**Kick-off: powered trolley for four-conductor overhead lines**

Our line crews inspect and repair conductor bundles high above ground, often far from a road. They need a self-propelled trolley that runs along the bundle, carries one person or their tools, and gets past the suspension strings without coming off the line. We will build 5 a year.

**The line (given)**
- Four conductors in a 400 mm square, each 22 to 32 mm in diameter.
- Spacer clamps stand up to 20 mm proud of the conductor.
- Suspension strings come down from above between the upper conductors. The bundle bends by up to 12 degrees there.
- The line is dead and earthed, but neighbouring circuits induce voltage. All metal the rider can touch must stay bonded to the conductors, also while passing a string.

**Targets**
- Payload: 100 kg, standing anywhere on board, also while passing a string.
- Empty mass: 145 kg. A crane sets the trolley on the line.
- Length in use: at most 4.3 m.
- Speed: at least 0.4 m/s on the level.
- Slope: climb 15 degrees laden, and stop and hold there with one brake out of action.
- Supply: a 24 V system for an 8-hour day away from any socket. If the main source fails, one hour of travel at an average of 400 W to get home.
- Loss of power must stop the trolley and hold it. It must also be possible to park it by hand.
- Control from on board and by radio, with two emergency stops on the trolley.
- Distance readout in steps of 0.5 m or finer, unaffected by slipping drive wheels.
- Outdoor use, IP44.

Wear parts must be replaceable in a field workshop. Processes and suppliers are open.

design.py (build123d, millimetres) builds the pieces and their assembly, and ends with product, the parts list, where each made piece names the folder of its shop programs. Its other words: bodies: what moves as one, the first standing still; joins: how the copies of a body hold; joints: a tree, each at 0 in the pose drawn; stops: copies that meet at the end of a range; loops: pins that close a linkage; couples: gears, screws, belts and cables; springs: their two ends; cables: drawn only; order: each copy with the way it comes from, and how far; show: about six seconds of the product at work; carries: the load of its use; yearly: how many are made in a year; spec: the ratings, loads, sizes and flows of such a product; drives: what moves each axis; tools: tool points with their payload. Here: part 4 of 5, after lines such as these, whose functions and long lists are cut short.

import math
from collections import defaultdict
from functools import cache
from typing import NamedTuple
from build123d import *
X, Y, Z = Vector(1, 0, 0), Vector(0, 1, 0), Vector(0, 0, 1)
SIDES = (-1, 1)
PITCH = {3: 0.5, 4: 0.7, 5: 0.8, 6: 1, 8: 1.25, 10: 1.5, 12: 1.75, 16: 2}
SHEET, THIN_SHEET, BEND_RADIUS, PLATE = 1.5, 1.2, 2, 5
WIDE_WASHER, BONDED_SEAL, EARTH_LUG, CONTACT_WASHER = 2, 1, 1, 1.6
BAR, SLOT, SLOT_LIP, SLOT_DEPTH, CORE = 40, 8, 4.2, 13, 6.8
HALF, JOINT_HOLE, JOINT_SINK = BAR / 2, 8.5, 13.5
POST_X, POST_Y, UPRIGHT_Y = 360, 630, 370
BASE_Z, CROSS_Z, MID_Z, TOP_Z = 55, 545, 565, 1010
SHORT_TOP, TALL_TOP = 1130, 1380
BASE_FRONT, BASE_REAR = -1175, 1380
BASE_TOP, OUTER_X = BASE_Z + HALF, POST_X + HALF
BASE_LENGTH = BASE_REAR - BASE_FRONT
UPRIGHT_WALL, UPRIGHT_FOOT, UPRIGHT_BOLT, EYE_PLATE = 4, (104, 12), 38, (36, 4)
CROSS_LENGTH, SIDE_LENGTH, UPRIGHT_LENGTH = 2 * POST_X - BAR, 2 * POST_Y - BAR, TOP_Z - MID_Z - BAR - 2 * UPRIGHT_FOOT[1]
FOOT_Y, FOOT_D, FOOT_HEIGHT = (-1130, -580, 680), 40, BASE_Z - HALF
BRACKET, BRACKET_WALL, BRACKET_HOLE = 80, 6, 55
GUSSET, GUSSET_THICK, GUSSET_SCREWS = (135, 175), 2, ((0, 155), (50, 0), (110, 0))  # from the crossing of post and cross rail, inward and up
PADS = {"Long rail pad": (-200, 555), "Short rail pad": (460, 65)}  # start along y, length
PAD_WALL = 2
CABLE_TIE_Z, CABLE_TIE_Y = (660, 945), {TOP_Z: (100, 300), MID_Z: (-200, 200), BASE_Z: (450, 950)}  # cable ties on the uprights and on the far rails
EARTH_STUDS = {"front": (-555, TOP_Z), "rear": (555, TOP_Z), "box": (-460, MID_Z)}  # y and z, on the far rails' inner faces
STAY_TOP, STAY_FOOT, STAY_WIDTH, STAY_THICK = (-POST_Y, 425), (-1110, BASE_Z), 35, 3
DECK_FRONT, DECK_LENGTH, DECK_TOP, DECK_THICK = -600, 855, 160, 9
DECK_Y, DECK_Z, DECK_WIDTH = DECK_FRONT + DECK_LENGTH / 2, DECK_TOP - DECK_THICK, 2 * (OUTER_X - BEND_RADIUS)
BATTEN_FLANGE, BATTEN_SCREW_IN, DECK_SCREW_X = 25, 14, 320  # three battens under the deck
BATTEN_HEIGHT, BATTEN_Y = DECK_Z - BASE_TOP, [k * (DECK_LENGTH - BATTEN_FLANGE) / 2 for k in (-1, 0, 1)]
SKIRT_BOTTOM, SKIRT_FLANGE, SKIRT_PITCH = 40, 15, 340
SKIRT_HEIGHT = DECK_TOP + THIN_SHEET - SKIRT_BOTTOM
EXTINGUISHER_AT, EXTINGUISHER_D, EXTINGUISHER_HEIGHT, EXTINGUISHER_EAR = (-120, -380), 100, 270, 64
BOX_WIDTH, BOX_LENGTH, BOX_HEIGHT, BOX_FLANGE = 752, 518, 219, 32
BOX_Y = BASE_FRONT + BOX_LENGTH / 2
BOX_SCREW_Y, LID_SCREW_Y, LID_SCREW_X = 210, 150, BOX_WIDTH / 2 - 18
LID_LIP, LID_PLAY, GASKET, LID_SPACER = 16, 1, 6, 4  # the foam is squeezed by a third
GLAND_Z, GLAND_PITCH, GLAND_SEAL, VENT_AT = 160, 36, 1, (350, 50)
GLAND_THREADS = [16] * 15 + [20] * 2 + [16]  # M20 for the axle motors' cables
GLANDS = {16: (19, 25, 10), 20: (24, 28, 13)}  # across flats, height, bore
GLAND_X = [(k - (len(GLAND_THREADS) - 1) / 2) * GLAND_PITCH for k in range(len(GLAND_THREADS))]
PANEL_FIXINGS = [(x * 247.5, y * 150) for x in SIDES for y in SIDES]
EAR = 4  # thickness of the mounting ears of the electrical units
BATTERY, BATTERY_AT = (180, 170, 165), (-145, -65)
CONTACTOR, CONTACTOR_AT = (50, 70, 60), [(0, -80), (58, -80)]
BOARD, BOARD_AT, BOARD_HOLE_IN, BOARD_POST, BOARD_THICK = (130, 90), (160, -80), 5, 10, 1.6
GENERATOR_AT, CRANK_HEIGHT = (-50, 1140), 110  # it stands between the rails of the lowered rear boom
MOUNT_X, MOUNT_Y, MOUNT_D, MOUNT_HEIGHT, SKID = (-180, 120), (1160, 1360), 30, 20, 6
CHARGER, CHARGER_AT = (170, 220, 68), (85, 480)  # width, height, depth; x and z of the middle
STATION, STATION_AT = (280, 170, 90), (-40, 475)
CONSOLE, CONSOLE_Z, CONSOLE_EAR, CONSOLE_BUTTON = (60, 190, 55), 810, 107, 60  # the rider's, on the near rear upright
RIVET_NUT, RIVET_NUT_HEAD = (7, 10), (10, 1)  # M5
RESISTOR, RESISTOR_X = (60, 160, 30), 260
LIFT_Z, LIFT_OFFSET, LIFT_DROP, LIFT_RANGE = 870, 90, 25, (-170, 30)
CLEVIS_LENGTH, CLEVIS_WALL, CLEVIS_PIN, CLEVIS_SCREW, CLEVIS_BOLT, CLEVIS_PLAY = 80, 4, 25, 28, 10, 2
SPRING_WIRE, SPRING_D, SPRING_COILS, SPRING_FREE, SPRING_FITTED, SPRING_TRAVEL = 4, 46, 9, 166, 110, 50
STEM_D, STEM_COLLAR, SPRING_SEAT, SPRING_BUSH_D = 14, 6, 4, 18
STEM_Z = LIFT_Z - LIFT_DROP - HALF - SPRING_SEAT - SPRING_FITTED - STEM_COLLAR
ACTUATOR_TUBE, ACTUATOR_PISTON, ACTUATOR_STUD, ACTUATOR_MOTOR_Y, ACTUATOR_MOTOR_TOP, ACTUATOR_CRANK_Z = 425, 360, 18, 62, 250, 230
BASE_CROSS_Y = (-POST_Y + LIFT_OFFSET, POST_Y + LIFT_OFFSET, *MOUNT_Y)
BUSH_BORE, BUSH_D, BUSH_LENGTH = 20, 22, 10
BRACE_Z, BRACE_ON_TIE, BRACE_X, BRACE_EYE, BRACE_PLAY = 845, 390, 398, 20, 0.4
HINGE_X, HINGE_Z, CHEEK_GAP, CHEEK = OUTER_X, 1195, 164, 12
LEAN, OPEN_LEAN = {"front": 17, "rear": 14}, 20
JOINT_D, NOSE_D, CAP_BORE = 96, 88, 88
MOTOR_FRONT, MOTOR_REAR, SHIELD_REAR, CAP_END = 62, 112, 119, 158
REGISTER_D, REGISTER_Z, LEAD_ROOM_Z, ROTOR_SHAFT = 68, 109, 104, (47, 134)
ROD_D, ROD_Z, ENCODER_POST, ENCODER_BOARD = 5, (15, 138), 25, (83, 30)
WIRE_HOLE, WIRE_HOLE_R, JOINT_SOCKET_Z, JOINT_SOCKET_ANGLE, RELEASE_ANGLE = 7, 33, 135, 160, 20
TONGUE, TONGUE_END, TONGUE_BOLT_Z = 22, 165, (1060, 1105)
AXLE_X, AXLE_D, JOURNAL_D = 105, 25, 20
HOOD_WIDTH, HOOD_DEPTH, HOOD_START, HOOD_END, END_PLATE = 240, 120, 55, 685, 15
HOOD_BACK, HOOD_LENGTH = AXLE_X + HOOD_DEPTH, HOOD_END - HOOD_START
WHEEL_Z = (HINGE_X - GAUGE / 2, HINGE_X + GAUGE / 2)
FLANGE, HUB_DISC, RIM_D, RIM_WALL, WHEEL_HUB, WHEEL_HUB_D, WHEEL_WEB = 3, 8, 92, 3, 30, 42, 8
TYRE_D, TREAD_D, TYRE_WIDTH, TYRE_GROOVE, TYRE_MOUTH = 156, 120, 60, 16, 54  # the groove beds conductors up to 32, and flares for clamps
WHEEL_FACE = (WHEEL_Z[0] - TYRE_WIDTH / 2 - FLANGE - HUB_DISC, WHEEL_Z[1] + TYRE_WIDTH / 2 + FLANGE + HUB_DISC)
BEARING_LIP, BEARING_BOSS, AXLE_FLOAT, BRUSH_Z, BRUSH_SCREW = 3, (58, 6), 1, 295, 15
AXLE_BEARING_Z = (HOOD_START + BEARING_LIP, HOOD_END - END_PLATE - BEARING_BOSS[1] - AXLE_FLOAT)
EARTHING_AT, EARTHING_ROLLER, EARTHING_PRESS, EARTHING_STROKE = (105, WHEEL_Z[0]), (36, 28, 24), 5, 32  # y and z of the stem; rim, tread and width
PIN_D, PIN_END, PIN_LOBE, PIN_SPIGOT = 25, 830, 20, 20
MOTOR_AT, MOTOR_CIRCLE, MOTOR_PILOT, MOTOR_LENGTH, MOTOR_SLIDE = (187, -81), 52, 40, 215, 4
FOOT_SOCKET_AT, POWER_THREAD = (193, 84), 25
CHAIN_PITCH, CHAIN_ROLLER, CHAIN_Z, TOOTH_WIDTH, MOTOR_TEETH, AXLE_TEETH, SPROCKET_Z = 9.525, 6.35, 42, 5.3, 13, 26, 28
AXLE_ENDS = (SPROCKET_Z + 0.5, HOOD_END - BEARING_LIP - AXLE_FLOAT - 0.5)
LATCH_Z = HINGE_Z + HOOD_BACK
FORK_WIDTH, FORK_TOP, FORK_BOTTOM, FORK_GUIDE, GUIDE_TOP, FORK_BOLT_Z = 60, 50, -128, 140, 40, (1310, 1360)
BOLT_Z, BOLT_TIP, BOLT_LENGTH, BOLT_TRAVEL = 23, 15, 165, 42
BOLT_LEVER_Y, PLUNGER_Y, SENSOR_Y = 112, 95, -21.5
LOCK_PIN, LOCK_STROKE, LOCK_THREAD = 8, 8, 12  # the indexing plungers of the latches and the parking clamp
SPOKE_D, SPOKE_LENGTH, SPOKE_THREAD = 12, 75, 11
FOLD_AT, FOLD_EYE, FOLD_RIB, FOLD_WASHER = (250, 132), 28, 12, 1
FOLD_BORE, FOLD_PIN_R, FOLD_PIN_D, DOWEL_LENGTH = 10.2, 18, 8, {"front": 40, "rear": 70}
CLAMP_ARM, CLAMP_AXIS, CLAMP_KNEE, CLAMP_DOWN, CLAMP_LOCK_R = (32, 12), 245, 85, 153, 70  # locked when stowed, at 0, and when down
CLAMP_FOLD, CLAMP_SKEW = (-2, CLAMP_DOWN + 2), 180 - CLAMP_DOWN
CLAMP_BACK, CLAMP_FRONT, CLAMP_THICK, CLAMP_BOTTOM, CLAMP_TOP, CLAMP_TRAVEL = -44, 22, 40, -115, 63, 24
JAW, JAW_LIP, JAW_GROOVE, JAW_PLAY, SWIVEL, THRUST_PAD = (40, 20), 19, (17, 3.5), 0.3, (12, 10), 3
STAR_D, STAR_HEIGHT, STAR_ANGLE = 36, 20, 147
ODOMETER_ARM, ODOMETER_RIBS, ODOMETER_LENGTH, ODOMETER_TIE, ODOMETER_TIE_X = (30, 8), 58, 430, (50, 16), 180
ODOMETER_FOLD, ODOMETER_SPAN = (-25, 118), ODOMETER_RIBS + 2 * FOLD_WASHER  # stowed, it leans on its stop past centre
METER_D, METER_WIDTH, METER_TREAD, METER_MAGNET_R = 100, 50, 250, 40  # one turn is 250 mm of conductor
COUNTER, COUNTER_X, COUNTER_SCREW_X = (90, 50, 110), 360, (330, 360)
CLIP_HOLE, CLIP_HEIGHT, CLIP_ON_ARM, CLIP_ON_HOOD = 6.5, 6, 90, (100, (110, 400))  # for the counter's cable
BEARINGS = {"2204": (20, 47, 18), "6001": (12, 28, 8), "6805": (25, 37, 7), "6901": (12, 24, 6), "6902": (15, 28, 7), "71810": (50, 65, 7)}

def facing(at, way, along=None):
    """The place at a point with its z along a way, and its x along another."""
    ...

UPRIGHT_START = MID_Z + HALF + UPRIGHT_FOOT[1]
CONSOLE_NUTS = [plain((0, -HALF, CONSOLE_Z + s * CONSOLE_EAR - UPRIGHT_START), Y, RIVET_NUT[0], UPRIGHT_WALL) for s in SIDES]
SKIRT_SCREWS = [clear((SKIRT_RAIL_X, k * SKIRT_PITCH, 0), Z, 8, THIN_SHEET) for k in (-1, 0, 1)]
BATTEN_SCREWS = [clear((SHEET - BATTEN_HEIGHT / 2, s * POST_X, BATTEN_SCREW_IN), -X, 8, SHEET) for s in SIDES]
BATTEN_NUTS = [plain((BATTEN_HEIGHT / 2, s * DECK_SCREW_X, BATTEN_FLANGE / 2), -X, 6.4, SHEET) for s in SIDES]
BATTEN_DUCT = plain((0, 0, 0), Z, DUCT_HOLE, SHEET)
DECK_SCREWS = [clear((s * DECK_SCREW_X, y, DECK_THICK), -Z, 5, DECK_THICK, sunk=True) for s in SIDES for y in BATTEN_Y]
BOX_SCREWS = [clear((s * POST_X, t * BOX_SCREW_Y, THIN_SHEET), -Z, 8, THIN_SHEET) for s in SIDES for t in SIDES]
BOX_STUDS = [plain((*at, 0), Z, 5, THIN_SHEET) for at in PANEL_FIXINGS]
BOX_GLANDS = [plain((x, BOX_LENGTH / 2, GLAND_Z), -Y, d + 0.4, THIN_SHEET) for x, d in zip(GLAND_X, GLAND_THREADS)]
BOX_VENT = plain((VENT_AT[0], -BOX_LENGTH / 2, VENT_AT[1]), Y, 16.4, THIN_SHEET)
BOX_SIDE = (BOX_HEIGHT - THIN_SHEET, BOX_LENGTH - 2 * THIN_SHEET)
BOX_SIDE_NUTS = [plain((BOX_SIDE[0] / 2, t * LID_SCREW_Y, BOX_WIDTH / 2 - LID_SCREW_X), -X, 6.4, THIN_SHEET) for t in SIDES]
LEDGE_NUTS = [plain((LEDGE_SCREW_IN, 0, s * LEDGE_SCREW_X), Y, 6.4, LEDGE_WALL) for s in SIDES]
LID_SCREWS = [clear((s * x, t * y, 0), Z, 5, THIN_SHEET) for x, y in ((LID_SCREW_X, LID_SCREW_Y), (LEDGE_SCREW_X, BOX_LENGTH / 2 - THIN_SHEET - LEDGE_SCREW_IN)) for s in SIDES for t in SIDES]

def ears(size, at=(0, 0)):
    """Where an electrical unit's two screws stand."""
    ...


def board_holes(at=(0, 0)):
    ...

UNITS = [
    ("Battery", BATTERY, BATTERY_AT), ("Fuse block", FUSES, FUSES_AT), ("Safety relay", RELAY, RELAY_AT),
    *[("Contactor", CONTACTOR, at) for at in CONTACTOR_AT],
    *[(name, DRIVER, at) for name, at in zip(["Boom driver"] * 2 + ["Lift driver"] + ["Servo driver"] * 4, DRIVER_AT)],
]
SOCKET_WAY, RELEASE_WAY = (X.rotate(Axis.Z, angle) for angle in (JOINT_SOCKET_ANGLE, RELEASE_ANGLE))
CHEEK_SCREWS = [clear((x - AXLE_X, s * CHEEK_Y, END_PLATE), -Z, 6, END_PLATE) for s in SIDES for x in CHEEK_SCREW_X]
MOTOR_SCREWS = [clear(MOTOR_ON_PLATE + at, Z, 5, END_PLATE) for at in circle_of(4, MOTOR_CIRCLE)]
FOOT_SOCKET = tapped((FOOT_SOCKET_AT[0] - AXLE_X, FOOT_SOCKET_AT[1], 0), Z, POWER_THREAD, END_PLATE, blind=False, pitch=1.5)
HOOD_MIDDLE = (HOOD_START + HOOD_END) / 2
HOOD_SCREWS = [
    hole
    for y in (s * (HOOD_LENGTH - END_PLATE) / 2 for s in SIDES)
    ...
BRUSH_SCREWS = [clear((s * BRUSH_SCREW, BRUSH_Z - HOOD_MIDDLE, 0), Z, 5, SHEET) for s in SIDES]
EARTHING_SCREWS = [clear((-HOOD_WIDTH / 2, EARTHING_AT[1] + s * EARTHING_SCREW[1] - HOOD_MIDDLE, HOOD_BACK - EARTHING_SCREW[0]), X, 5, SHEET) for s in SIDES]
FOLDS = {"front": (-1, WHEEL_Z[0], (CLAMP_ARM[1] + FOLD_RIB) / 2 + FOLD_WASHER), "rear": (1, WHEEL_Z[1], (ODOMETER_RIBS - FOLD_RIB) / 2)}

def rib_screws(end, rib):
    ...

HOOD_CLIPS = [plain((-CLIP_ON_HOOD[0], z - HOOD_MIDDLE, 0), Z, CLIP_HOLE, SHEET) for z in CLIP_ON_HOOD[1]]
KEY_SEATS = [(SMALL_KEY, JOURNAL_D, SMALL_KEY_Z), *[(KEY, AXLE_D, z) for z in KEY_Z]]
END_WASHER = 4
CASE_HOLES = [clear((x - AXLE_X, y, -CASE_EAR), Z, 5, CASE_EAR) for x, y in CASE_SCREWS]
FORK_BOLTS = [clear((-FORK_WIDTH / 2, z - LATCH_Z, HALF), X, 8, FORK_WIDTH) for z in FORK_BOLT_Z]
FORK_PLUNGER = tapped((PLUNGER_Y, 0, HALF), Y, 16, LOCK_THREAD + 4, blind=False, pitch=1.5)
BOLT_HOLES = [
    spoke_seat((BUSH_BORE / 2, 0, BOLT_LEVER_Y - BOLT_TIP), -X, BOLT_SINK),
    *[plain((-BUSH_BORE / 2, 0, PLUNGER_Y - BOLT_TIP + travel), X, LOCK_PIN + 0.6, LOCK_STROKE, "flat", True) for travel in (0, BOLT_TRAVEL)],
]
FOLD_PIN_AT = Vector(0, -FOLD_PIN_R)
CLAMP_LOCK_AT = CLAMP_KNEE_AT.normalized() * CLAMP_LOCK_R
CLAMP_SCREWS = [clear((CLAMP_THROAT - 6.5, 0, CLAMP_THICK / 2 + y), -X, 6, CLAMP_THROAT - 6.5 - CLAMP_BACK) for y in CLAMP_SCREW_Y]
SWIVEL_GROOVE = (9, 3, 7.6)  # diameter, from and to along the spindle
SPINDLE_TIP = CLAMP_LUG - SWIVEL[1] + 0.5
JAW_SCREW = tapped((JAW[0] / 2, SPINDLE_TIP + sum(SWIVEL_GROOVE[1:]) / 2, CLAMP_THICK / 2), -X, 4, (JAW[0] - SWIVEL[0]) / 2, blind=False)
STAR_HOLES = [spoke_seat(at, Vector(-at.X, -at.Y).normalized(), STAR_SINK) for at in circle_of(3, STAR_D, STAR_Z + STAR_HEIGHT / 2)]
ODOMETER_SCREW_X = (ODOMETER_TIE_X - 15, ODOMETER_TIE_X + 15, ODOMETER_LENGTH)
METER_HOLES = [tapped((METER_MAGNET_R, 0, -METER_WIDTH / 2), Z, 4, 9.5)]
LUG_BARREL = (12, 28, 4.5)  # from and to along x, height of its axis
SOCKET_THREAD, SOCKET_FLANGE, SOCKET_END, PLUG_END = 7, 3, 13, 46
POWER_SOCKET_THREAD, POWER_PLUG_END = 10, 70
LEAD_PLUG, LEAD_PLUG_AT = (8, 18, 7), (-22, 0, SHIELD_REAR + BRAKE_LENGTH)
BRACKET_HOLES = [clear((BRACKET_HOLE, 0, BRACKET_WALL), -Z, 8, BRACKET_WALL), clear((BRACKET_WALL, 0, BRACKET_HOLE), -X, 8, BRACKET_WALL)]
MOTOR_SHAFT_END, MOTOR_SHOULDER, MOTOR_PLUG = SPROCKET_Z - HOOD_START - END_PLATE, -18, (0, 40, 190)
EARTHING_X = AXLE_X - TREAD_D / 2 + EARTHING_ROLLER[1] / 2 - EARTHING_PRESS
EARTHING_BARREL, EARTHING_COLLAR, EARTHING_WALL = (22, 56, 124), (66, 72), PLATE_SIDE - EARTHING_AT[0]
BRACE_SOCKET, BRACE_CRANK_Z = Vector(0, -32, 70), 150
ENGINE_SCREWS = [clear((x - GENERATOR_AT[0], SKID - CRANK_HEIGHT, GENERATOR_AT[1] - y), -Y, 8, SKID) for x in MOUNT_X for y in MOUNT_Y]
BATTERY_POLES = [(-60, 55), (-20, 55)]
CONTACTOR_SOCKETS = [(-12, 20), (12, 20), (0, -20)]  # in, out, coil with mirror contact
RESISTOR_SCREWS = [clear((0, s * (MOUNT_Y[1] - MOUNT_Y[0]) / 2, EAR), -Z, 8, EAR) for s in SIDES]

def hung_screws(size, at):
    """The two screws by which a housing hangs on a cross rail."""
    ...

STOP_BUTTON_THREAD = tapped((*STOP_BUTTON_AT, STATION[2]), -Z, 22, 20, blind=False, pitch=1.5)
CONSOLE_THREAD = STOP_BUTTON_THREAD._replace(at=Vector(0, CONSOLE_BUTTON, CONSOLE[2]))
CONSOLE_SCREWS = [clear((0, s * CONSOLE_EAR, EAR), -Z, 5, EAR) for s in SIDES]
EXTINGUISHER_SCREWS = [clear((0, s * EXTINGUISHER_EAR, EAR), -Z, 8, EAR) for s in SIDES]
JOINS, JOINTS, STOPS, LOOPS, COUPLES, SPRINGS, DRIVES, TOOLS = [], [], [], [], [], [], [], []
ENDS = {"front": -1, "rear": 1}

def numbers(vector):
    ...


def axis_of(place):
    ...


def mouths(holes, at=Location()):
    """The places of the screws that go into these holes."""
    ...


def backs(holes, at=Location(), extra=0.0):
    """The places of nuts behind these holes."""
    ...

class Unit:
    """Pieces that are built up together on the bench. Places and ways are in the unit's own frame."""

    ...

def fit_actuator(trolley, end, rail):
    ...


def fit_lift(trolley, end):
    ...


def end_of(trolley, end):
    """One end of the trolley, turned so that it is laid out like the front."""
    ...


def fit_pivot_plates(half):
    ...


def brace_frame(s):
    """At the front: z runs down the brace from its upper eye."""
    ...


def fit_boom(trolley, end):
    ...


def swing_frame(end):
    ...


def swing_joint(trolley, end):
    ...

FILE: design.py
def axle_with_wheels(head, name):
    axle = head.part("Axle with wheels", Pos(AXLE_X, 0, 0), name)
    shaft = axle.put("Axle")
    axle.put("Wheel spacer", Pos(0, 0, WHEEL_FACE[0] + WHEEL_HUB), Z, AXLE_ENDS[1] - WHEEL_FACE[0])
    keys = [facing((d / 2 - size[3], 0, z), X, Z) for size, d, z in KEY_SEATS]
    axle.along("Key", keys[1:], 10)
    for s, face, sleeve, bearing_z in zip(SIDES, WHEEL_FACE, ("Foot sleeve", "Tip sleeve"), AXLE_BEARING_Z):
        wheel = axle.part("Wheel with tyre", facing(Z * face, Z * -s, X))
        rim = wheel.put("Wheel")
        wheel.put("Tyre", Pos(0, 0, HUB_DISC + FLANGE + TYRE_WIDTH / 2), X, TYRE_D, join=(rim, "overmould"))  # moulded on; the charge is laid round the rim
        axle.fit(wheel, Z * s, 210)
        axle.put(sleeve, facing(Z * face, Z * s), Z * s, 120)
        axle.bearing("2204", Pos(0, 0, bearing_z), Z * s, 55, outer_body=head.body, shaft=shaft)
    fit_end_washer(axle, Pos(0, 0, AXLE_BEARING_Z[1] + BEARINGS["2204"][2]))
    axle.along("Small key", keys[:1], 10)
    return axle


def fit_end_washer(unit, at, body=None):
    unit.put("End washer", at, axis_of(at), 10, body)
    unit.screws("Button screw M8x25", [at * Pos(0, 0, END_WASHER)], body)


def fit_spoke(unit, hole, hub, knob):
    seat = facing(hole.at + hole.way * (hole.sink - SPOKE_D) / 2, -hole.way)
    spoke = unit.put("Spoke", seat, axis_of(seat), 25, join=(hub, "glue"))  # screwed in with thread locker
    unit.put(knob, seat * Pos(0, 0, SPOKE_LENGTH), axis_of(seat), 15)
    return spoke


def fit_jaws(clamp):
    name, turns = "clamp screw", (-360 * CLAMP_TRAVEL / PITCH[16], 0)
    jaws = clamp.part("Jaws", Pos(CLAMP_AXIS, 0, CLAMP_ARM[1] / 2) * Rot(0, 0, CLAMP_SKEW) * facing(Y * (-CLAMP_THICK / 2), Y, X))
    jaws.steps = clamp.steps
    body = jaws.put("Clamp body", Location(), X, 20)
    jaws.screws("Cap screw M6x30", mouths(CLAMP_SCREWS))
    on_axis = facing((0, SPINDLE_TIP, CLAMP_THICK / 2), Y, X)
    slider = jaws.part("Jaw with pad", body="clamp jaw")
    jaw = slider.put("Clamp jaw")
    slider.put("Thrust pad", on_axis * Pos(0, 0, -THRUST_PAD), Y, 15, join=(jaw, "glue"))
    jaws.fit(slider, X, 50)
    star = jaws.part("Star handle", on_axis * Rot(0, 0, STAR_ANGLE), name)
    spindle = star.put("Clamp spindle")
    for hole in STAR_HOLES:
        fit_spoke(star, hole, spindle, "Ball knob")
    jaws.fit(star, Y, 40)
    jaws.along("Set screw M4x12", [facing((SWIVEL_GROOVE[0] / 2 + 12.2, JAW_SCREW.at.Y, CLAMP_THICK / 2), X)], 13, slider.body, (jaw, "glue"))  # set clear of the groove's floor, with thread locker
    star.joint(name, "screw", clamp.body, (0, 0, 0), Z, turns, pitch=PITCH[16])
    star.stops(name, turns, [spindle, body], [jaw, body])
    star.joint(slider.body, "slide", clamp.body, (0, 0, 0), Z, (-CLAMP_TRAVEL, 0))
    LOOPS.append({"between": [name, slider.body], "at": star.point((0, 0, 0)), "axis": star.way(Z)})


def fit_rib(hood_unit, fold, end, name, s, way):
    """A rib on the side s of its folding arm, screwed on from inside the hood."""
    side, _, apart = FOLDS[end]
    rib = fold.put(name, Pos(0, 0, s * apart - FOLD_RIB / 2), way, 30)
    hood_unit.screws("Button screw M6x12", mouths(rib_screws(end, s * side), ON_HOOD))
    return rib


def fit_dowel(fold, end, name, rib):
    return fold.put(name, Pos(FOLD_PIN_AT - Z * DOWEL_LENGTH[end] / 2), -Z, DOWEL_LENGTH[end], join=(rib, "press"))


def fit_parking_clamp(hood_unit, fold):
    name, face = "clamp arm", CLAMP_ARM[1] / 2
    plate = fit_rib(hood_unit, fold, "front", "Lock plate", 1, X)
    dowel = fit_dowel(fold, "front", "Short dowel", plate)
    fold.put("Friction washer", Pos(0, 0, face), -Z, 20)
    clamp = fold.part("Parking clamp", Pos(0, 0, -face), name)
    arm = clamp.put("Clamp arm")
    pin = clamp.lock("clamp lock", facing(CLAMP_LOCK_AT, -Z))
    fold.joint(name, "hinge", hood_unit.body, (0, 0, 0), Z, CLAMP_FOLD, holds_by=[pin, plate], after={"clamp lock": LOCK_STROKE})
    fold.stops(name, CLAMP_FOLD, [arm, dowel])
    fit_jaws(clamp)
    fold.fit(clamp, -Z, 30)
    fold.put("Friction washer", Pos(0, 0, -face - FOLD_WASHER), -Z, 20)
    JOINS.append([dowel, fit_rib(hood_unit, fold, "front", "Fold rib", -1, -Z), "press"])
    outer = face + FOLD_WASHER + FOLD_RIB
    fold.bolts("Button screw M10x55", [Pos(0, 0, outer)], 2 * outer)


def fit_odometer(hood_unit, fold):
    name, wheel_name, inner = "odometer arm", "measuring wheel", ODOMETER_SPAN / 2
    outer = inner + ODOMETER_ARM[1]
    ribs = [fit_rib(hood_unit, fold, "rear", "Fold rib", s, X) for s in SIDES]
    dowel = fit_dowel(fold, "rear", "Dowel", ribs[0])
    JOINS.append([dowel, ribs[1], "press"])
    fold.put("Rib spacer", Pos(0, 0, FOLD_RIB - ODOMETER_RIBS / 2), X, 40)
    rubs = [fold.put("Friction washer", facing(Z * s * ODOMETER_RIBS / 2, Z * s), Z * s, 20) for s in SIDES]
    fork = fold.part("Odometer", body=name)
    lower = fork.put("Odometer arm", Pos(0, 0, -outer))
    fork.along("Cable clip", [facing((CLIP_ON_ARM, 0, -outer), -Z, X)], 10, join=(lower, "press"))
    fork.put("Distance counter", Pos(COUNTER_X, 0, -outer), -Z, 20)
    fork.screws("Button screw M6x20", [Pos(x, 0, -inner) for x in COUNTER_SCREW_X])
    fork.put("Odometer tie", Pos(ODOMETER_TIE_X, 0, -inner), Z, 20)
    meter = fork.part("Measuring wheel with bearings", Pos(ODOMETER_LENGTH, 0, 0), wheel_name)
    wheel = meter.put("Measuring wheel")
    meter.along("Magnet screw", mouths(METER_HOLES), 10)
    axle = meter.put("Wheel pin", Location(), Z, ODOMETER_SPAN, name)
    for s in SIDES:
        meter.bearing("6001", facing(Z * s * (METER_WIDTH / 2 - BEARINGS["6001"][2]), Z * s), Z * s, 15, name, seat=wheel, shaft=axle)
    fork.fit(meter, Z, 20)
    fork.screws("Button screw M6x20", [facing((x, 0, -outer), -Z) for x in ODOMETER_SCREW_X])
    fold.fit(fork, -Z, 90)
    fold.put("Odometer arm", Pos(0, 0, inner), Z, 20, name)
    fold.screws("Button screw M6x20", [Pos(x, 0, outer) for x in ODOMETER_SCREW_X], name)
    fold.along("Friction washer", [facing(Z * s * outer, Z * s) for s in SIDES], 10)
    fold.bolts("Button screw M10x90", [Pos(0, 0, outer + FOLD_WASHER)], 2 * (outer + FOLD_WASHER))
    # The nut is set lightly: the washers only damp the arm, whose weight keeps it on its stop or on the conductor
    fold.joint(name, "hinge", hood_unit.body, (0, 0, 0), Z, ODOMETER_FOLD, holds_by=[rubs[0], lower])
    fold.stops(name, ODOMETER_FOLD, [lower, dowel])
    meter.joint(wheel_name, "hinge", name, (0, 0, 0), Z)


ON_HOOD = facing((HOOD_BACK, 0, HOOD_MIDDLE), -X, -Y)


def fit_earthing_roller(hood_unit, name):
    """Its spring keeps it on the conductor, beside the wheel."""
    at, span = facing((EARTHING_X, *EARTHING_AT), X, Y), (0, EARTHING_STROKE)
    pair = [hood_unit.copy("Earthing holder", at), hood_unit.copy("Earthing roller", at, name)]
    hood_unit.step(pair, -Y, 20)
    hood_unit.screws("Button screw M5x8", mouths(EARTHING_SCREWS, ON_HOOD))
    hood_unit.joint(name, "slide", hood_unit.body, at.position, X, span, holds_by=pair)
    hood_unit.stops(name, span, pair)


def head_frame(end):
    return Pos(HINGE_X, ENDS[end] * POST_Y, HINGE_Z) * Rot(0, LEAN[end], 0)


def fit_head(trolley, end):
    name, axle_name, motor_name, title = f"{end} head", f"{end} axle", f"{end} axle motor", end.capitalize()
    head = trolley.part("Head", head_frame(end), name)
    foot, motor = Pos(AXLE_X, 0, HOOD_START), Pos(*MOTOR_AT, HOOD_START + END_PLATE)
    head.put("Foot plate", foot)
    head.along("Power socket", mouths([FOOT_SOCKET], foot), POWER_SOCKET_THREAD + 1)
    head.along("Power plug", mouths([FOOT_SOCKET], foot), SOCKET_END)
    gearmotor = [head.copy("Gearmotor", motor), head.copy("Gearmotor shaft", motor, motor_name)]
    head.step(gearmotor, Z, 55)
    head.screws("Button screw M5x25", mouths(MOTOR_SCREWS, foot))
    head.fit(axle_with_wheels(head, axle_name), Z, 60)
    sprockets = [head.put("Motor sprocket", Pos(*MOTOR_AT, SPROCKET_Z), -Z, 35, motor_name)]
    head.put("Sprocket washer", facing((*MOTOR_AT, SPROCKET_Z), -Z), -Z, 10, motor_name)
    head.screws("Button screw M5x12", [facing((*MOTOR_AT, SPROCKET_Z - 1.5), -Z)], motor_name)
    sprockets.append(head.put("Axle sprocket", Pos(AXLE_X, 0, SPROCKET_Z), -Z, 40, axle_name))
    fit_end_washer(head, facing((AXLE_X, 0, SPROCKET_Z), -Z), axle_name)
    chain = head.copy("Chain", Pos(AXLE_X, 0, CHAIN_Z))
    head.steps.append({"put": [chain], "in_place": "wound"})
    head.put(f"{title} chain case", foot, -Z, 50)
    head.screws("Cap screw M5x16", mouths(CASE_HOLES, foot))
    tip = head.part("Tip plate with pin", facing((AXLE_X, 0, HOOD_END), -Z, X))
    tip.put("Tip plate")
    pin = tip.put("Head pin", facing(X * HOOD_DEPTH, -Z), -Z, 20)
    fit_end_washer(tip, Pos(HOOD_DEPTH, 0, END_PLATE))
    head.fit(tip, Z, 25)

    side, z, _ = FOLDS[end]
    hood_unit = head.part("Hood with arm")
    sheet = hood_unit.put(f"{title} hood", ON_HOOD)
    hood_unit.put("Earthing brush", ON_HOOD * Pos(0, BRUSH_Z - HOOD_MIDDLE, SHEET), -X, 20)
    hood_unit.screws("Button screw M5x8", mouths(BRUSH_SCREWS, ON_HOOD))
    if end == "rear":
        hood_unit.along("Cable clip", [ON_HOOD * facing(hole.at, -Z, Y) for hole in HOOD_CLIPS], 10, join=(sheet, "press"))
    fold = hood_unit.part("Fold", facing((FOLD_AT[0], side * FOLD_AT[1], z), Z * side, X))
    fold.steps = hood_unit.steps
    (fit_parking_clamp if end == "front" else fit_odometer)(hood_unit, fold)
    fit_earthing_roller(hood_unit, f"{end} earthing roller")
    head.fit(hood_unit, X, HOOD_BACK)
    head.screws("Button screw M6x12", mouths(HOOD_SCREWS, ON_HOOD))

    trolley.fit(head, Vector(head.way(Z)), 120)
    head.steps = trolley.steps
    head.screws("Cap screw M6x30", mouths(CHEEK_SCREWS, foot), room=5)
    head.round_corner(X * -300)
    head.joint(axle_name, "hinge", name, (AXLE_X, 0, WHEEL_Z[0]), Z)
    head.joint(motor_name, "hinge", name, (*MOTOR_AT, CHAIN_Z), Z)
    COUPLES.append({"follows": motor_name, "drive": axle_name, "between": sprockets, "belt": chain})
    DRIVES.append({"joint": axle_name, "by": gearmotor, "rated": 23, "peak": 69, "speed": 414, "brake": True})
    # A head swings with no load, once the far boom has lifted it off the line; shut, the latch and the hinge carry the trolley
    TOOLS.append({"on": pin, "at": head.point((HOOD_BACK, 0, PIN_END - 25)), "payload_kg": 0})


def latch_frame(end):
    return facing((-POST_X, ENDS[end] * POST_Y, LATCH_Z), X * -ENDS[end], Y * -ENDS[end])


def fit_latch(trolley, end):
    name, fork_at, mouth = f"{end} latch", Pos(0, 0, -HALF), PIN_D / 2 + 1
    latch = trolley.part("Latch", latch_frame(end))
    fork = latch.put("Latch fork", fork_at)
    for x, way, travel in ((mouth, -X, FORK_WIDTH), (-mouth - BUSH_LENGTH, -X, FORK_WIDTH / 2), (FORK_GUIDE - BUSH_LENGTH, X, BUSH_LENGTH + 1)):
        latch.put("Plain bush", facing((x, BOLT_Z, 0), X), way, travel, join=(fork, "press"))
    slider = latch.part("Bolt with lever", facing((BOLT_TIP, BOLT_Z, 0), X, Y), name)
    slider.steps = latch.steps
    bolt = slider.put("Latch bolt", Location(), Z, FORK_GUIDE)
    lever = fit_spoke(slider, BOLT_HOLES[0], bolt, "Grip")
    pin = latch.lock(f"{name} lock", mouths([FORK_PLUNGER], fork_at)[0])
    latch.along("Latch sensor", [facing((SENSOR_Y, BOLT_Z, ENDS[end] * HALF), Z * ENDS[end])], 12)
    trolley.fit(latch, Z, 100)
    latch.steps = trolley.steps
    latch.bolts("Button screw M8x70", mouths(FORK_BOLTS, fork_at), FORK_WIDTH)
    latch.joint(name, "slide", "frame", (BOLT_TIP, BOLT_Z, 0), -X, (0, BOLT_TRAVEL), holds_by=[pin, bolt], after={f"{name} lock": LOCK_STROKE})
    latch.stops(name, (0, BOLT_TRAVEL), [lever, fork])


BOX_LUG = Vector(-POST_X, BOX_SCREW_Y, THIN_SHEET + BONDED_SEAL)


def fit_box(trolley, base_rails):
    box = trolley.part("Box with electrics", Pos(0, BOX_Y, BASE_TOP))
    shell = box.put("Box")
    box.along("Clinch stud", [Pos(hole.at) for hole in BOX_STUDS], 20, join=(shell, "press"))  # from below; their flush heads are left out
    walls = [("Box side", BOX_SIDE_NUTS, facing((s * BOX_WIDTH / 2, 0, THIN_SHEET + BOX_SIDE[0] / 2), X * -s, Z), X * s) for s in SIDES]
    ledges = [("Box ledge", LEDGE_NUTS, facing((0, t * BOX_SIDE[1] / 2, BOX_HEIGHT), X * t, Y * -t), Z) for t in SIDES]
    for name, holes, at, way in walls + ledges:
        wall = box.part(f"{name} with nuts", at)
        sheet = wall.put(name, join=(shell, "weld"))  # TIG, all along the seams
        wall.along("Clinch nut", backs(holes), 10, join=(sheet, "press"))
        box.fit(wall, way, 50)
    panel = box.part("Panel with electrics", Pos(0, 0, THIN_SHEET))
    panel.put("Mounting panel")
    for name, size, at in UNITS:
        panel.put(name, Pos(*at, PLATE), Z, 20)
    panel.screws("Button screw M5x8", [Pos(*p, PLATE + EAR) for _, size, at in UNITS for p in ears(size, at)])
    panel.along("Board post", [Pos(*at, PLATE) for at in board_holes(BOARD_AT)], 10)
    panel.put("Control board", Pos(*BOARD_AT, PLATE + BOARD_POST), Z, 10)
    panel.screws("Button screw M3x6", [Pos(*at, PLATE + BOARD_POST + BOARD_THICK) for at in board_holes(BOARD_AT)])
    box.fit(panel, Z, BOX_HEIGHT + 10)
    box.along("Lock nut M5", [Pos(*at, THIN_SHEET + PLATE) for at in PANEL_FIXINGS], 12)
    glands = [(f"Gland M{d}", d, [hole for hole, size in zip(BOX_GLANDS, GLAND_THREADS) if size == d]) for d in GLANDS]
    for name, d, holes in [*glands, ("Vent", 16, [BOX_VENT])]:
        box.along(f"Gland seal M{d}", mouths(holes), 10)
        box.along(name, [at * Pos(0, 0, 0.8 * GLAND_SEAL) for at in mouths(holes)], 10)
        box.along(f"Gland nut M{d}", backs(holes), 40)
    box.round_corner(X * -30, Z * BOX_HEIGHT)  # the vent's nut, under the side's flange
    trolley.fit(box, Z, 30)
    box.steps = trolley.steps
    for hole in BOX_SCREWS:
        (seat,), lug = box.sealed(8, mouths([hole])), EARTH_LUG * ((hole.at - BOX_LUG).length < PLATE)
        if lug:
            box.put("Earth lug", Pos(BOX_LUG), Z, 10)
        box.slot_screws("Button screw M8x12", [seat * Pos(0, 0, lug)], THIN_SHEET + BONDED_SEAL + lug, base_rails[math.copysign(1, hole.at.X)])
    lid = box.part("Lid with gasket", facing(Z * (BOX_HEIGHT + LID_SPACER + THIN_SHEET), -Z, X))
    sheet = lid.put("Lid")
    lid.put("Lid gasket", Pos(0, 0, THIN_SHEET), Z, 20, join=(sheet, "glue"))
    lid.along("Lid spacer", backs(LID_SCREWS), 20)
    box.fit(lid, Z, 30)
    lid.steps = trolley.steps
    lid.screws("Button screw M5x12", lid.sealed(5, mouths(LID_SCREWS)))


def fit_deck(trolley, base_rails):
    for y in BATTEN_Y:
        at = facing((0, DECK_Y + y - BATTEN_FLANGE / 2, BASE_TOP + BATTEN_HEIGHT / 2), Y, Z)
        batten = trolley.part("Batten with nuts", at)
        sheet = batten.put("Batten")
        batten.along("Clinch nut", backs(BATTEN_NUTS), 10, join=(sheet, "press"))
        if y > BATTEN_Y[0]:
            batten.along("Snap bushing", mouths([BATTEN_DUCT]), 10, join=(sheet, "press"))
        trolley.fit(batten, Z, 50)
        for s, seat in zip(SIDES, mouths(BATTEN_SCREWS, at)):
            trolley.slot_screws("Button screw M8x12", [seat], SHEET, base_rails[s])
    deck, stand = trolley.part("Deck with extinguisher", Pos(0, DECK_Y, DECK_Z)), Pos(EXTINGUISHER_AT[0], EXTINGUISHER_AT[1] - DECK_Y, DECK_THICK)
    board = deck.put("Deck")
    deck.put("Fire extinguisher", stand, Z, 20)
    deck.bolts("Button screw M8x25", mouths(EXTINGUISHER_SCREWS, stand), EAR + DECK_THICK, nut_washer=True)
    trolley.fit(deck, Z, 200)
    trolley.screws("Sunk screw M5x16", mouths(DECK_SCREWS, deck.at))
    for s in SIDES:
        at = facing((s * (OUTER_X + THIN_SHEET), DECK_Y, SKIRT_BOTTOM + SKIRT_HEIGHT / 2), X * -s, Z)
        trolley.put("Skirt", at, X * s, 30)
        trolley.slot_screws("Button screw M8x12", mouths(SKIRT_SCREWS, at), THIN_SHEET, base_rails[s])
    return board


GENERATOR = facing((*GENERATOR_AT, BASE_TOP + MOUNT_HEIGHT + CRANK_HEIGHT), -Y, X)
CHARGER_PLACE = facing((CHARGER_AT[0], POST_Y - HALF, CHARGER_AT[1]), -Y, X)
STATION_PLACE = facing((STATION_AT[0], -POST_Y - HALF, STATION_AT[1]), -Y, X)
CONSOLE_PLACE = facing((-POST_X, UPRIGHT_Y - HALF - RIVET_NUT_HEAD[1], CONSOLE_Z), -Y, X)
RESISTOR_PLACE = Pos(RESISTOR_X, sum(MOUNT_Y) / 2, BASE_TOP)
GENERATOR_PARTS = ("Engine", "Fan shroud", "Alternator", "Fuel tank", "Air cleaner", "Muffler")


def fit_supply(trolley, base_cross, mid_cross):
    for y in MOUNT_Y:
        seats = [Pos(x, y, BASE_TOP) for x in MOUNT_X]
        trolley.slot_screws(None, seats, 0, base_cross[y])
        trolley.along("Rubber mount", seats, 15)
    trolley.step([trolley.copy(name, GENERATOR) for name in GENERATOR_PARTS], Y, 400)
    trolley.screws("Button screw M8x16", mouths(ENGINE_SCREWS, GENERATOR))
    for name, place, size, at, rail in (("Charger", CHARGER_PLACE, CHARGER, CHARGER_AT, mid_cross[1]), ("Control station", STATION_PLACE, STATION, STATION_AT, mid_cross[-1])):
        trolley.put(name, place, -Y, 60)
        trolley.slot_screws("Button screw M8x16", mouths(hung_screws(size, at), place), BRACKET_WALL, rail)
    trolley.put("Console", CONSOLE_PLACE, -Y, 30)
    trolley.screws("Button screw M5x12", mouths(CONSOLE_SCREWS, CONSOLE_PLACE))
    for hole, place in ((STOP_BUTTON_THREAD, STATION_PLACE), (CONSOLE_THREAD, CONSOLE_PLACE)):
        trolley.along("Stop button", mouths([hole], place), 20)
    trolley.put("Braking resistor", RESISTOR_PLACE, Z, 30)
    for y, seat in zip(MOUNT_Y, mouths(RESISTOR_SCREWS, RESISTOR_PLACE)):
        trolley.slot_screws("Button screw M8x16", [seat], EAR, base_cross[y])


def welded_upright(side, s, t):
    upright = side.part("Upright with feet", Pos(s * POST_X, t * UPRIGHT_Y, UPRIGHT_START))
    upright.piece = upright.put("Console upright" if (s, t) == (-1, 1) else "Upright")
    ends = [facing(Z * -UPRIGHT_FOOT[1], Z, Y), facing(Z * UPRIGHT_LENGTH, Z, Y)]
    for at, way in zip(ends, (-Z, Z)):
        upright.put("Upright foot", at, way, 10, join=(upright.piece, "weld"))
    z = BRACE_Z - UPRIGHT_START
    upright.put("Anchor pin", facing((s * HALF, 0, z), X * s), X * s, BAR + 5, join=(upright.piece, "press"))
    upright.pin_end(facing((-s * HALF, 0, z), X * -s))
    if (s, t) == (-1, 1):
        upright.along("Rivet nut", mouths(CONSOLE_NUTS), RIVET_NUT[1] + 1, join=(upright.piece, "crimp"))
    return upright


def fit_side_frame(trolley, s, mid_rail, top_rail):
    """The uprights' feet are bolted through both rails; the outer bolts at the top hold the lifting eyes."""
    side, x, grip = trolley.part("Side frame"), s * POST_X, BAR - SLOT_DEPTH + UPRIGHT_FOOT[1]
    side.fit(mid_rail)
    uprights = {(s, t): welded_upright(side, s, t) for t in SIDES}
    for upright in uprights.values():
        side.fit(upright, Z, 30)
    side.bolts("Cap screw M8x50", [facing((x, t * UPRIGHT_Y + u * UPRIGHT_BOLT, MID_Z - HALF + SLOT_DEPTH), -Z) for t in SIDES for u in SIDES], grip)
    side.fit(top_rail, Z, 30)
    side.bolts("Cap screw M8x50", [Pos(x, t * (UPRIGHT_Y - UPRIGHT_BOLT), TOP_Z + HALF - SLOT_DEPTH) for t in SIDES], grip)
    eyes = [Pos(x, t * (UPRIGHT_Y + UPRIGHT_BOLT), TOP_Z + HALF) for t in SIDES]
    side.screws("Cap screw M8x65", [at * facing(Z * -(BAR + UPRIGHT_FOOT[1]), -Z) for at in eyes])
    side.along("Eye plate", eyes, 15)
    side.along("Eye nut", [at * Pos(0, 0, EYE_PLATE[1]) for at in eyes], 10)
    trolley.fit(side, X * s, 100)
    trolley.joint_screws([facing((x, t * POST_Y, z), Y * t) for t in SIDES for z in (MID_Z, TOP_Z)])
    return uprights


# Each stud's lugs, by the way that their barrels point: up and down at the heads; to both heads and to the box at the third
EARTH_LUGS = {"front": (Z, -Z), "rear": (Z, -Z), "box": (Z, Y, -Z)}


def earth_lugs(stud):
    y, z = EARTH_STUDS[stud]
    return [facing((POST_X - HALF - CONTACT_WASHER - k * EARTH_LUG, y, z), -X, way) for k, way in enumerate(EARTH_LUGS[stud])]


def fit_earth_stud(trolley, stud, rail):
    """A screw of its own; washer and slot nut both cut through the rail's anodising."""
    lugs = earth_lugs(stud)
    trolley.put("Contact washer", lugs[0] * Pos(0, 0, -CONTACT_WASHER), -X, 10)
    for at in lugs:
        trolley.put("Earth lug", at, -X, 20)
    trolley.slot_screws("Button screw M8x16", [lugs[-1] * Pos(0, 0, EARTH_LUG)], CONTACT_WASHER + len(lugs) * EARTH_LUG, rail, room=20)

def fit_gusset(trolley, s, t, post, rail):
    """On the faces towards the front, clear of the lifts' cheeks."""
    face = t * POST_Y - HALF
    at = facing((s * POST_X, face - GUSSET_THICK * (s > 0), CROSS_Z), Y * s, X * -s)
    trolley.put("Gusset", at, -Y, 10)
    trolley.round_corner(X * -s * 60, Z * TOP_Z)
    for (u, v), host in zip(GUSSET_SCREWS, (post, rail, rail)):
        trolley.slot_screws("Button screw M8x12", [facing((s * (POST_X - u), face - GUSSET_THICK, CROSS_Z + v), -Y)], GUSSET_THICK, host)


def build():
    trolley = Unit("Trolley")
    base = trolley.part("Base")
    base_rails = {s: base.rail("Base rail", facing((s * POST_X, BASE_FRONT, BASE_Z), Y, X), BASE_LENGTH) for s in SIDES}
    cross_rail = lambda y, z: base.rail("Cross rail", facing((-CROSS_LENGTH / 2, y, z), X, Y), CROSS_LENGTH)
    base_cross, mid_cross = {y: cross_rail(y, BASE_Z) for y in BASE_CROSS_Y}, {t: cross_rail(t * POST_Y, CROSS_Z) for t in SIDES}
    posts = {(s, t): base.rail(name, facing((s * POST_X, t * POST_Y, BASE_TOP), Z, X * -t), top - BASE_TOP) for s, name, top in ((-1, "Tall post", TALL_TOP), (1, "Short post", SHORT_TOP)) for t in SIDES}
    side_rails = {(s, z): base.rail("Side rail", facing((s * POST_X, -SIDE_LENGTH / 2, z), Y, X * up), SIDE_LENGTH) for s in SIDES for z, up in ((MID_Z, 1), (TOP_Z, -1))}

    base.fit(base_rails[-1])
    for rail in base_cross.values():
        base.fit(rail, X, 30)
    base.fit(base_rails[1], X, 30)
    base.joint_screws([facing((s * POST_X, y, BASE_Z), X * s) for s in SIDES for y in BASE_CROSS_Y])
    for post in posts.values():
        base.fit(post, Z, 30)
    base.joint_screws([facing((s * POST_X, t * POST_Y, BASE_Z), -Z) for s, t in posts])
    for s in SIDES:
        feet = [facing((s * POST_X, y, FOOT_HEIGHT), -Z) for y in FOOT_Y]
        base.slot_screws(None, feet, 0, base_rails[s])
        base.along("Foot", feet, 15)
        base.along("Rail cap", [facing((s * POST_X, y, BASE_Z), Y * t, X) for t, y in zip(SIDES, (BASE_FRONT, BASE_REAR))], 15, join=(base_rails[s].piece, "press"))
    trolley.fit(base)
    for end in ENDS:
        fit_actuator(trolley, end, base_cross[ENDS[end] * POST_Y + LIFT_OFFSET])
    deck = fit_deck(trolley, base_rails)
    fit_box(trolley, base_rails)
    for s in SIDES:
        top, foot = (Vector(s * (OUTER_X + STAY_THICK), *at) for at in (STAY_TOP, STAY_FOOT))
        trolley.put("Box stay", facing((top + foot) / 2, X * -s, foot - top), X * s, 20)
        for at, rail in ((top, posts[s, -1]), (foot, base_rails[s])):
            trolley.slot_screws("Button screw M8x12", [facing(at, X * s)], STAY_THICK, rail)
    for t, rail in mid_cross.items():
        trolley.fit(rail, -Y, BAR + 10)
    trolley.joint_screws([facing((s * POST_X, t * POST_Y, CROSS_Z), X * s) for s, t in posts])
    uprights = {key: upright for s in SIDES for key, upright in fit_side_frame(trolley, s, side_rails[s, MID_Z], side_rails[s, TOP_Z]).items()}
    for (s, t), post in posts.items():
        for z in (MID_Z, TOP_Z):
            corner = facing((s * POST_X, t * (POST_Y - HALF), z + HALF), Z, Y * -t)
            trolley.put("Corner bracket", corner, Z - Y * t, 30)
            for seat, rail in zip(mouths(BRACKET_HOLES, corner), (side_rails[s, z], post)):
                trolley.slot_screws("Button screw M8x16", [seat], BRACKET_WALL, rail, room=BAR)
        fit_gusset(trolley, s, t, post, mid_cross[t])
    for name, (start, _) in PADS.items():
        trolley.put(name, facing((-POST_X, start, TOP_Z + HALF + PAD_WALL), Y, X), Z, 50, join=(side_rails[-1, TOP_Z].piece, "glue"))
    for end in ENDS:
        fit_pivot_plates(end_of(trolley, end))
    fit_supply(trolley, base_cross, mid_cross)
    for end, t in ENDS.items():
        fit_lift(trolley, end)
        fit_boom(trolley, end)
        trolley.fit(swing_joint(trolley, end), Z + X, 60)
        trolley.put("Backing plate", facing((POST_X - HALF, t * POST_Y, sum(TONGUE_BOLT_Z) / 2), -X, Z), -X, 20)
        trolley.screws("Button screw M8x60", [facing((POST_X - HALF - PLATE, t * POST_Y, z), -X) for z in TONGUE_BOLT_Z], room=BAR)
        fit_head(trolley, end)
        fit_latch(trolley, end)
    for stud, (_, z) in EARTH_STUDS.items():
        fit_earth_stud(trolley, stud, side_rails[1, z])
    far_rails = {TOP_Z: side_rails[1, TOP_Z], MID_Z: side_rails[1, MID_Z], BASE_Z: base_rails[1]}
    ties = [("Cable tie" if s > 0 else "Short cable tie", rail, facing((s * POST_X, t * UPRIGHT_Y, z), Z, X * -s)) for (s, t), rail in uprights.items() for z in CABLE_TIE_Z]
    for name, rail, at in ties + [("Cable tie", rail, facing((POST_X, y, z), Y, -X)) for z, rail in far_rails.items() for y in CABLE_TIE_Y[z]]:
        tie = trolley.copy(name, at)
        trolley.steps.append({"put": [tie], "in_place": "tied"})
        JOINS.append([tie, rail.piece, "tie"])
    return trolley.steps, deck


ORDER, DECK = build()


# ---------------------------------------------------------------- Cables and ropes


def run(body, points, radius=120, at=Location()):
    """A cable's way through corners, each rounded as far as the radius and its neighbours allow."""
    points = [(at * Pos(Vector(p))).position for p in points]
    legs = [b - a for a, b in zip(points, points[1:])]
    way = [[body, numbers(points[0]), numbers(legs[0].normalized())]]
    for k, (corner, a, b) in enumerate(zip(points[1:], legs, legs[1:])):
        room = min(a.length * (0.9 if k == 0 else 0.49), b.length * (0.9 if k == len(legs) - 2 else 0.49))
        back = min(radius * math.tan(math.radians(a.get_angle(b)) / 2), room)
        way += [[body, numbers(corner + leg.normalized() * s * back), numbers(leg.normalized())] for s, leg in zip(SIDES, (a, b))]
    return way + [[body, numbers(points[-1]), numbers(legs[-1].normalized())]]


def cable(d, *runs, finish="black rubber"):
    return {"d": d, "finish": finish, "through": [point for part in runs for point in part]}


def socket(size, at, place):
    return Vector(at[0] + place[0], BOX_Y + at[1] + place[1], BASE_TOP + THIN_SHEET + PLATE + size[2] + 10)


def jumper(d, start, end, level, finish="black rubber", via=()):
    """From one socket in the box up, across and down to another."""
    return cable(d, run("frame", [start, *[(x, y, level) for x, y in ((start.X, start.Y), *via, (end.X, end.Y))], end], 30), finish=finish)


GLAND_LEVEL, GLAND_WALL = BASE_TOP + GLAND_Z, BOX_Y + BOX_LENGTH / 2


def leaving(start, gland, reach=110, via=()):
    """The corners from a socket in the box out through a gland."""
    x = GLAND_X[gland]
    return [start, *[(*at, GLAND_LEVEL) for at in ((start.X, start.Y), *via, (x, GLAND_WALL - 60), (x, GLAND_WALL + reach))]]


def hinge_loop(end, y):
    """The loop from the frame to the head, outside the idler cheek: its last corners on the frame, and its first on the head."""
    mid = ENDS[end] * POST_Y
    return [Vector(HINGE_X - 75, mid + y + 30, HINGE_Z - drop) for drop in (130, 70)], [(30, y, -5), (150, y, -50)]


def swing_plug(end):
    return [(swing_frame(end) * Pos(SOCKET_WAY * (JOINT_D / 2 + PLUG_END + r) + Z * JOINT_SOCKET_Z)).position for r in (45, 0)]


def swing_leads(end):
    """The socket's leads lie in a service loop under the cap's roof, so that their keyed plug is reached with the cap lifted 90.
    From that plug fixed leads go to stator, Hall sensors, brake and encoder board."""
    start, at = SOCKET_WAY * (JOINT_D / 2 - SOCKET_THREAD) + Z * JOINT_SOCKET_Z, swing_frame(end)
    side, low, board = LEAD_PLUG_AT[0] - LEAD_PLUG[0] / 2, LEAD_PLUG_AT[2] + 1.5, SHIELD_REAR + ENCODER_POST - 1.6
    (plug_x, _, _), top, roof = LEAD_PLUG_AT, LEAD_PLUG_AT[2] + LEAD_PLUG[2], CAP_END - 7.8
    loops = [(start + Y * 2 * s, 18 + 2 * s, 31 + 2 * s, -5 - 2 * s) for s in SIDES]  # mouth, y outward, x of the turn, y back
    winding = [(0.4, -2, 1.2), (0.1, 0, 1.2), (0.4, 2, 1.2), (2, 0, 3.4)]  # three phases and the Hall sensors' cord: place in the bush, height in the housing
    return [
        *[cable(3, run("frame", [mouth, mouth - SOCKET_WAY * 7, (-24, out - 6, roof), (-6, out, roof), (turn, out, roof), (turn, back, roof), (plug_x, back, roof), (plug_x, back, top)], 10, at)) for mouth, out, turn, back in loops],
        *[cable(1.8, run("frame", [(side, y, low + 4 - z), (x - WIRE_HOLE_R, y, low + 4 - z), (x - WIRE_HOLE_R, y, LEAD_ROOM_Z + z), (-24.9, y, LEAD_ROOM_Z + z)], 6, at)) for x, y, z in winding],
        *[cable(1.5, run("frame", [(side, y, low), (-32, y, low), (-32, y, low - 6), (-27.5, y, low - 6)], 5, at)) for y in (-7, -5)],
        cable(2, run("frame", [(plug_x, -LEAD_PLUG[1] / 2, low + 3), (plug_x, ENCODER_PLUG[0], low + 4), (ENCODER_PLUG[1], ENCODER_PLUG[0], board)], 7, at)),
    ]


def to_head_plug(end):
    below, (start, _) = HOOD_START - POWER_PLUG_END - 70, hinge_loop(end, 125)[1]
    return run(f"{end} head", [start, (100, 125, below), (*FOOT_SOCKET_AT, below), (*FOOT_SOCKET_AT, HOOD_START - POWER_PLUG_END)], 60, head_frame(end))


def barrel(stud, k, reach=45):
    """The corners from a lug's barrel straight out."""
    return [(earth_lugs(stud)[k] * Pos(LUG_BARREL[1] + out, 0, LUG_BARREL[2])).position for out in (0, reach)]


def in_head(end):
    """From the socket in the foot plate to the gearmotor; and the bond from the stud, round the hinge, to the earthing roller and on to the brush."""
    x, z, body, at = MOTOR_AT[0], HOOD_START + END_PLATE + MOTOR_PLUG[2], f"{end} head", head_frame(end)
    back, (frame_side, head_side), past_post = HOOD_BACK - 25, hinge_loop(end, 108), [(295, POST_Y, 1085)] * (ENDS[end] > 0)
    terminal = [Vector(EARTHING_X + EARTHING_BARREL[2] - 8, *EARTHING_AT) + Z * s * EARTHING_BARREL[0] / 2 for s in SIDES]
    return [
        cable(AXLE_CABLE, run(body, [(*FOOT_SOCKET_AT, HOOD_START + POWER_SOCKET_THREAD), (*FOOT_SOCKET_AT, z), (x, MOTOR_AT[1] + MOTOR_PLUG[1], z)], 60, at)),
        cable(6, run("frame", [*barrel(end, 0), *past_post, frame_side[1] - Y * 10], 40),
              run(body, [head_side[0], (130, 104, -15), (158, 76, 25), (158, 76, 85), terminal[0] - Z * 45, terminal[0]], 40, at), finish=EARTH),
        cable(6, run(body, [terminal[1], (terminal[1].X, terminal[1].Y, BRUSH_Z), (back, 50, BRUSH_Z), (back, 6.5, BRUSH_Z)], 40, at), finish=EARTH),
    ]


def earth_straps(lug):
    """From both heads' studs to the one on the middle rail, and from there to the box's lug."""
    return [
        cable(6, run("frame", [*barrel("front", 1), *barrel("box", 0)[::-1]]), finish=EARTH),
        cable(6, run("frame", [*barrel("rear", 1, 380), *along_far_rail(MID_Z, 6, 0, 130)[::-1], barrel("box", 1)[0]], 40), finish=EARTH),
        cable(6, run("frame", [*barrel("box", 2, 120), (290, -585, 300), *leaving(lug + X * 60, 12, 70)[:0:-1], lug + X * 60, lug], 30), finish=EARTH),
    ]


def to_actuator(end, x):
    y, top = ENDS[end] * POST_Y + LIFT_OFFSET + ACTUATOR_MOTOR_Y, BASE_TOP + CLEVIS_PIN + ACTUATOR_MOTOR_TOP + 14
    return [(x, y, top + 60), (0, y, top + 60), (0, y, top)]


def up_upright(s, end, d, beside=0):
    """Past the middle rail, through both ties of an upright, and over the anchor pin's screw."""
    (low, high), x, y = CABLE_TIE_Z, POST_X - HALF - (d + 1) / 2, ENDS[end] * UPRIGHT_Y + beside
    return [(s * (x - out), y, z) for out, z in ((14, MID_Z + 5), (0, low - 30), (0, BRACE_Z - 90), (12, BRACE_Z), (0, high - 25), (0, high + 45))]


def along_far_rail(z, d, above, past=30):
    """Through both ties of that rail."""
    first, last = CABLE_TIE_Y[z]
    return [(POST_X - HALF - (d + 1) / 2, y, z + above) for y in (first - past, last + past)]


def under_deck(lane):
    """Down through the deck's notch beside the actuator, and through the battens' bushings. Four lanes, from -x."""
    x, level, (dx, dz) = (-62, -48, 48, 62)[lane], BASE_TOP + BATTEN_HEIGHT / 2, ((-4, 4), (-4, -4), (4, -4), (4, 4))[lane]
    return [(x, -560, GLAND_LEVEL - 20), (x, -556, level + dz), (x, -420, level + dz), *[(dx, y, level + dz) for y in (-260, DECK_FRONT + DECK_LENGTH + 40)]]


def along_base_rail(d, above):
    """Through both ties, and over the rear actuator's cross rail between them."""
    (x, first, z), (_, last, _) = along_far_rail(BASE_Z, d, above)
    return [(x - 60, first - 60 + 3 * above, z + 25 + above), (x, first, z), (x, first + 80, z), *[(x - 15, POST_Y + LIFT_OFFSET + s * 50, BASE_TOP + 16 + above) for s in SIDES], (x, last - 80, z), (x, last, z)]


def from_latch(end):
    """Up the upright, across under the shut head's pin, and up beside it."""
    t = ENDS[end]
    y, z = t * (POST_Y - SENSOR_Y), LATCH_Z + BOLT_Z
    return [*up_upright(-1, end, 5), (-328, t * 520, 1070), (-350, t * 596, 1170), (-392, t * 596, 1280), (-OUTER_X - 50, y, z - 90), (-OUTER_X - 50, y, z), (-OUTER_X - 22, y, z)]


def loom(layer):
    """The cables for the rear run side by side, down the near side."""
    return [(-325, y, z + 8 * layer) for y, z in ((-500, 480), (150, 335))]


def to_brace(s, end):
    """Up outside the mid rail, with a loop for the brace's swing."""
    t, turn = ENDS[end], Rot(0, 0, 90 + 90 * ENDS[end])
    hand, at = ("left", "right")[s * t < 0], turn * brace_frame(-s * t)
    on_frame = [(s * 335, t * 500, 440), (s * 400, t * 520, 500), (s * 405, t * 575, 600), (s * 405, t * 500, 690)]
    return on_frame, run(f"{end} {hand} brace", [BRACE_SOCKET - Y * 30, BRACE_SOCKET], at=at)


EARTH, AXLE_CABLE = "#8fb030 rubber", 12
# Plugs on the boards, from their middles
ENCODER_PLUG = (-17, -11)
BOARD_PLUGS = {"supply": (-42, 35), "relay": (-42, -35), "bus": (42, 35), "station": (-14, 35), "front latch": (-14, -35), "rear latch": (14, -35), "counter": (14, 35)}


def box_wiring(fuse, driver, relay, plug):
    pole, (first, second) = [socket(BATTERY, BATTERY_AT, p) for p in BATTERY_POLES], [[socket(CONTACTOR, at, p) for p in CONTACTOR_SOCKETS] for at in CONTACTOR_AT]
    lug, red, yellow = BOX_LUG + Vector(LUG_BARREL[1], BOX_Y, BASE_TOP + LUG_BARREL[2]), "red rubber", "yellow rubber"
    return [
        jumper(6, pole[0], fuse[0], 280), jumper(6, pole[1], fuse[1], 280, red), jumper(5, fuse[3], plug["supply"], 222),
        jumper(6, fuse[4], first[0], 190, red, [(first[0].X, fuse[4].Y)]), jumper(6, first[1], second[0], 178, red), jumper(6, second[1], driver[0][2], 208, red), jumper(6, fuse[5], driver[0][4], 199),
        jumper(4, plug["relay"], relay[2], 186), jumper(4, relay[3], second[2], 194), jumper(4, relay[4], first[2], 202), jumper(4, plug["bus"], driver[-1][7], 190),
        jumper(4, plug["station"], relay[0], 212),  # the stop loops leave the station's cable behind its plug
        jumper(4, fuse[6], relay[6], 217, red), jumper(5, relay[5], driver[-1][9], 182, yellow),  # the brakes' supply, and the enable line
        *[jumper(d, a[k + 1], b[k], 188, finish) for a, b in zip(driver, driver[1:]) for d, k, finish in ((6, 2, red), (6, 4, "black rubber"), (4, 6, "black rubber"), (5, 8, yellow))],
        *earth_straps(lug),
        cable(6, run("frame", [fuse[0], fuse[0] + Z * 30, (-300, lug.Y, fuse[0].Z + 30), (-300, lug.Y, lug.Z + 5), lug], 20), finish=EARTH),
    ]


def ropes():
    """Rope step, lashings, the cords under the front lift and the star handle's lanyard; their knots are left out"""
    orange, bar = "#e8873c rubber", Vector(0, LIFT_OFFSET - POST_Y, LIFT_Z - LIFT_DROP - HALF)
    collar = Vector(0, bar.Y, STEM_Z + STEM_COLLAR / 2)
    return [
        *[cable(8, run("front lift carriage", [bar + X * s * 150, bar + X * s * 135 - Z * 14]), run("front lift", [collar + X * s * 40 + Z * 10, collar + X * s * (SPRING_D / 2 + 1)])) for s in SIDES],
        cable(10, run("frame", [(-POST_X, 450, MID_Z - HALF), (-392, -10, 140), (-392, -560, 490), (-POST_X, -POST_Y + HALF, 500)], 150), finish=orange),
        *[cable(10, run("frame", [(-387, y, low), (-387, y, TOP_Z + 42), (-333, y - 15, TOP_Z + 42), (-333, y - 15, low - 20)], 27), finish=orange) for y, low in ((-225, 840), (-270, 880), (-470, 860))],
        cable(2, run("front head", [(HOOD_BACK, -100, 560), (HOOD_BACK + 30, -100, 545)], at=head_frame("front")),
              run("clamp arm", [(FOLD_AT[0] + 150, -FOLD_AT[1] + 34, WHEEL_Z[0] + 60), (FOLD_AT[0] + 160, -FOLD_AT[1] + 34, WHEEL_Z[0] + CLAMP_ARM[1] / 2)], at=head_frame("front")), finish="white plastic"),
    ]
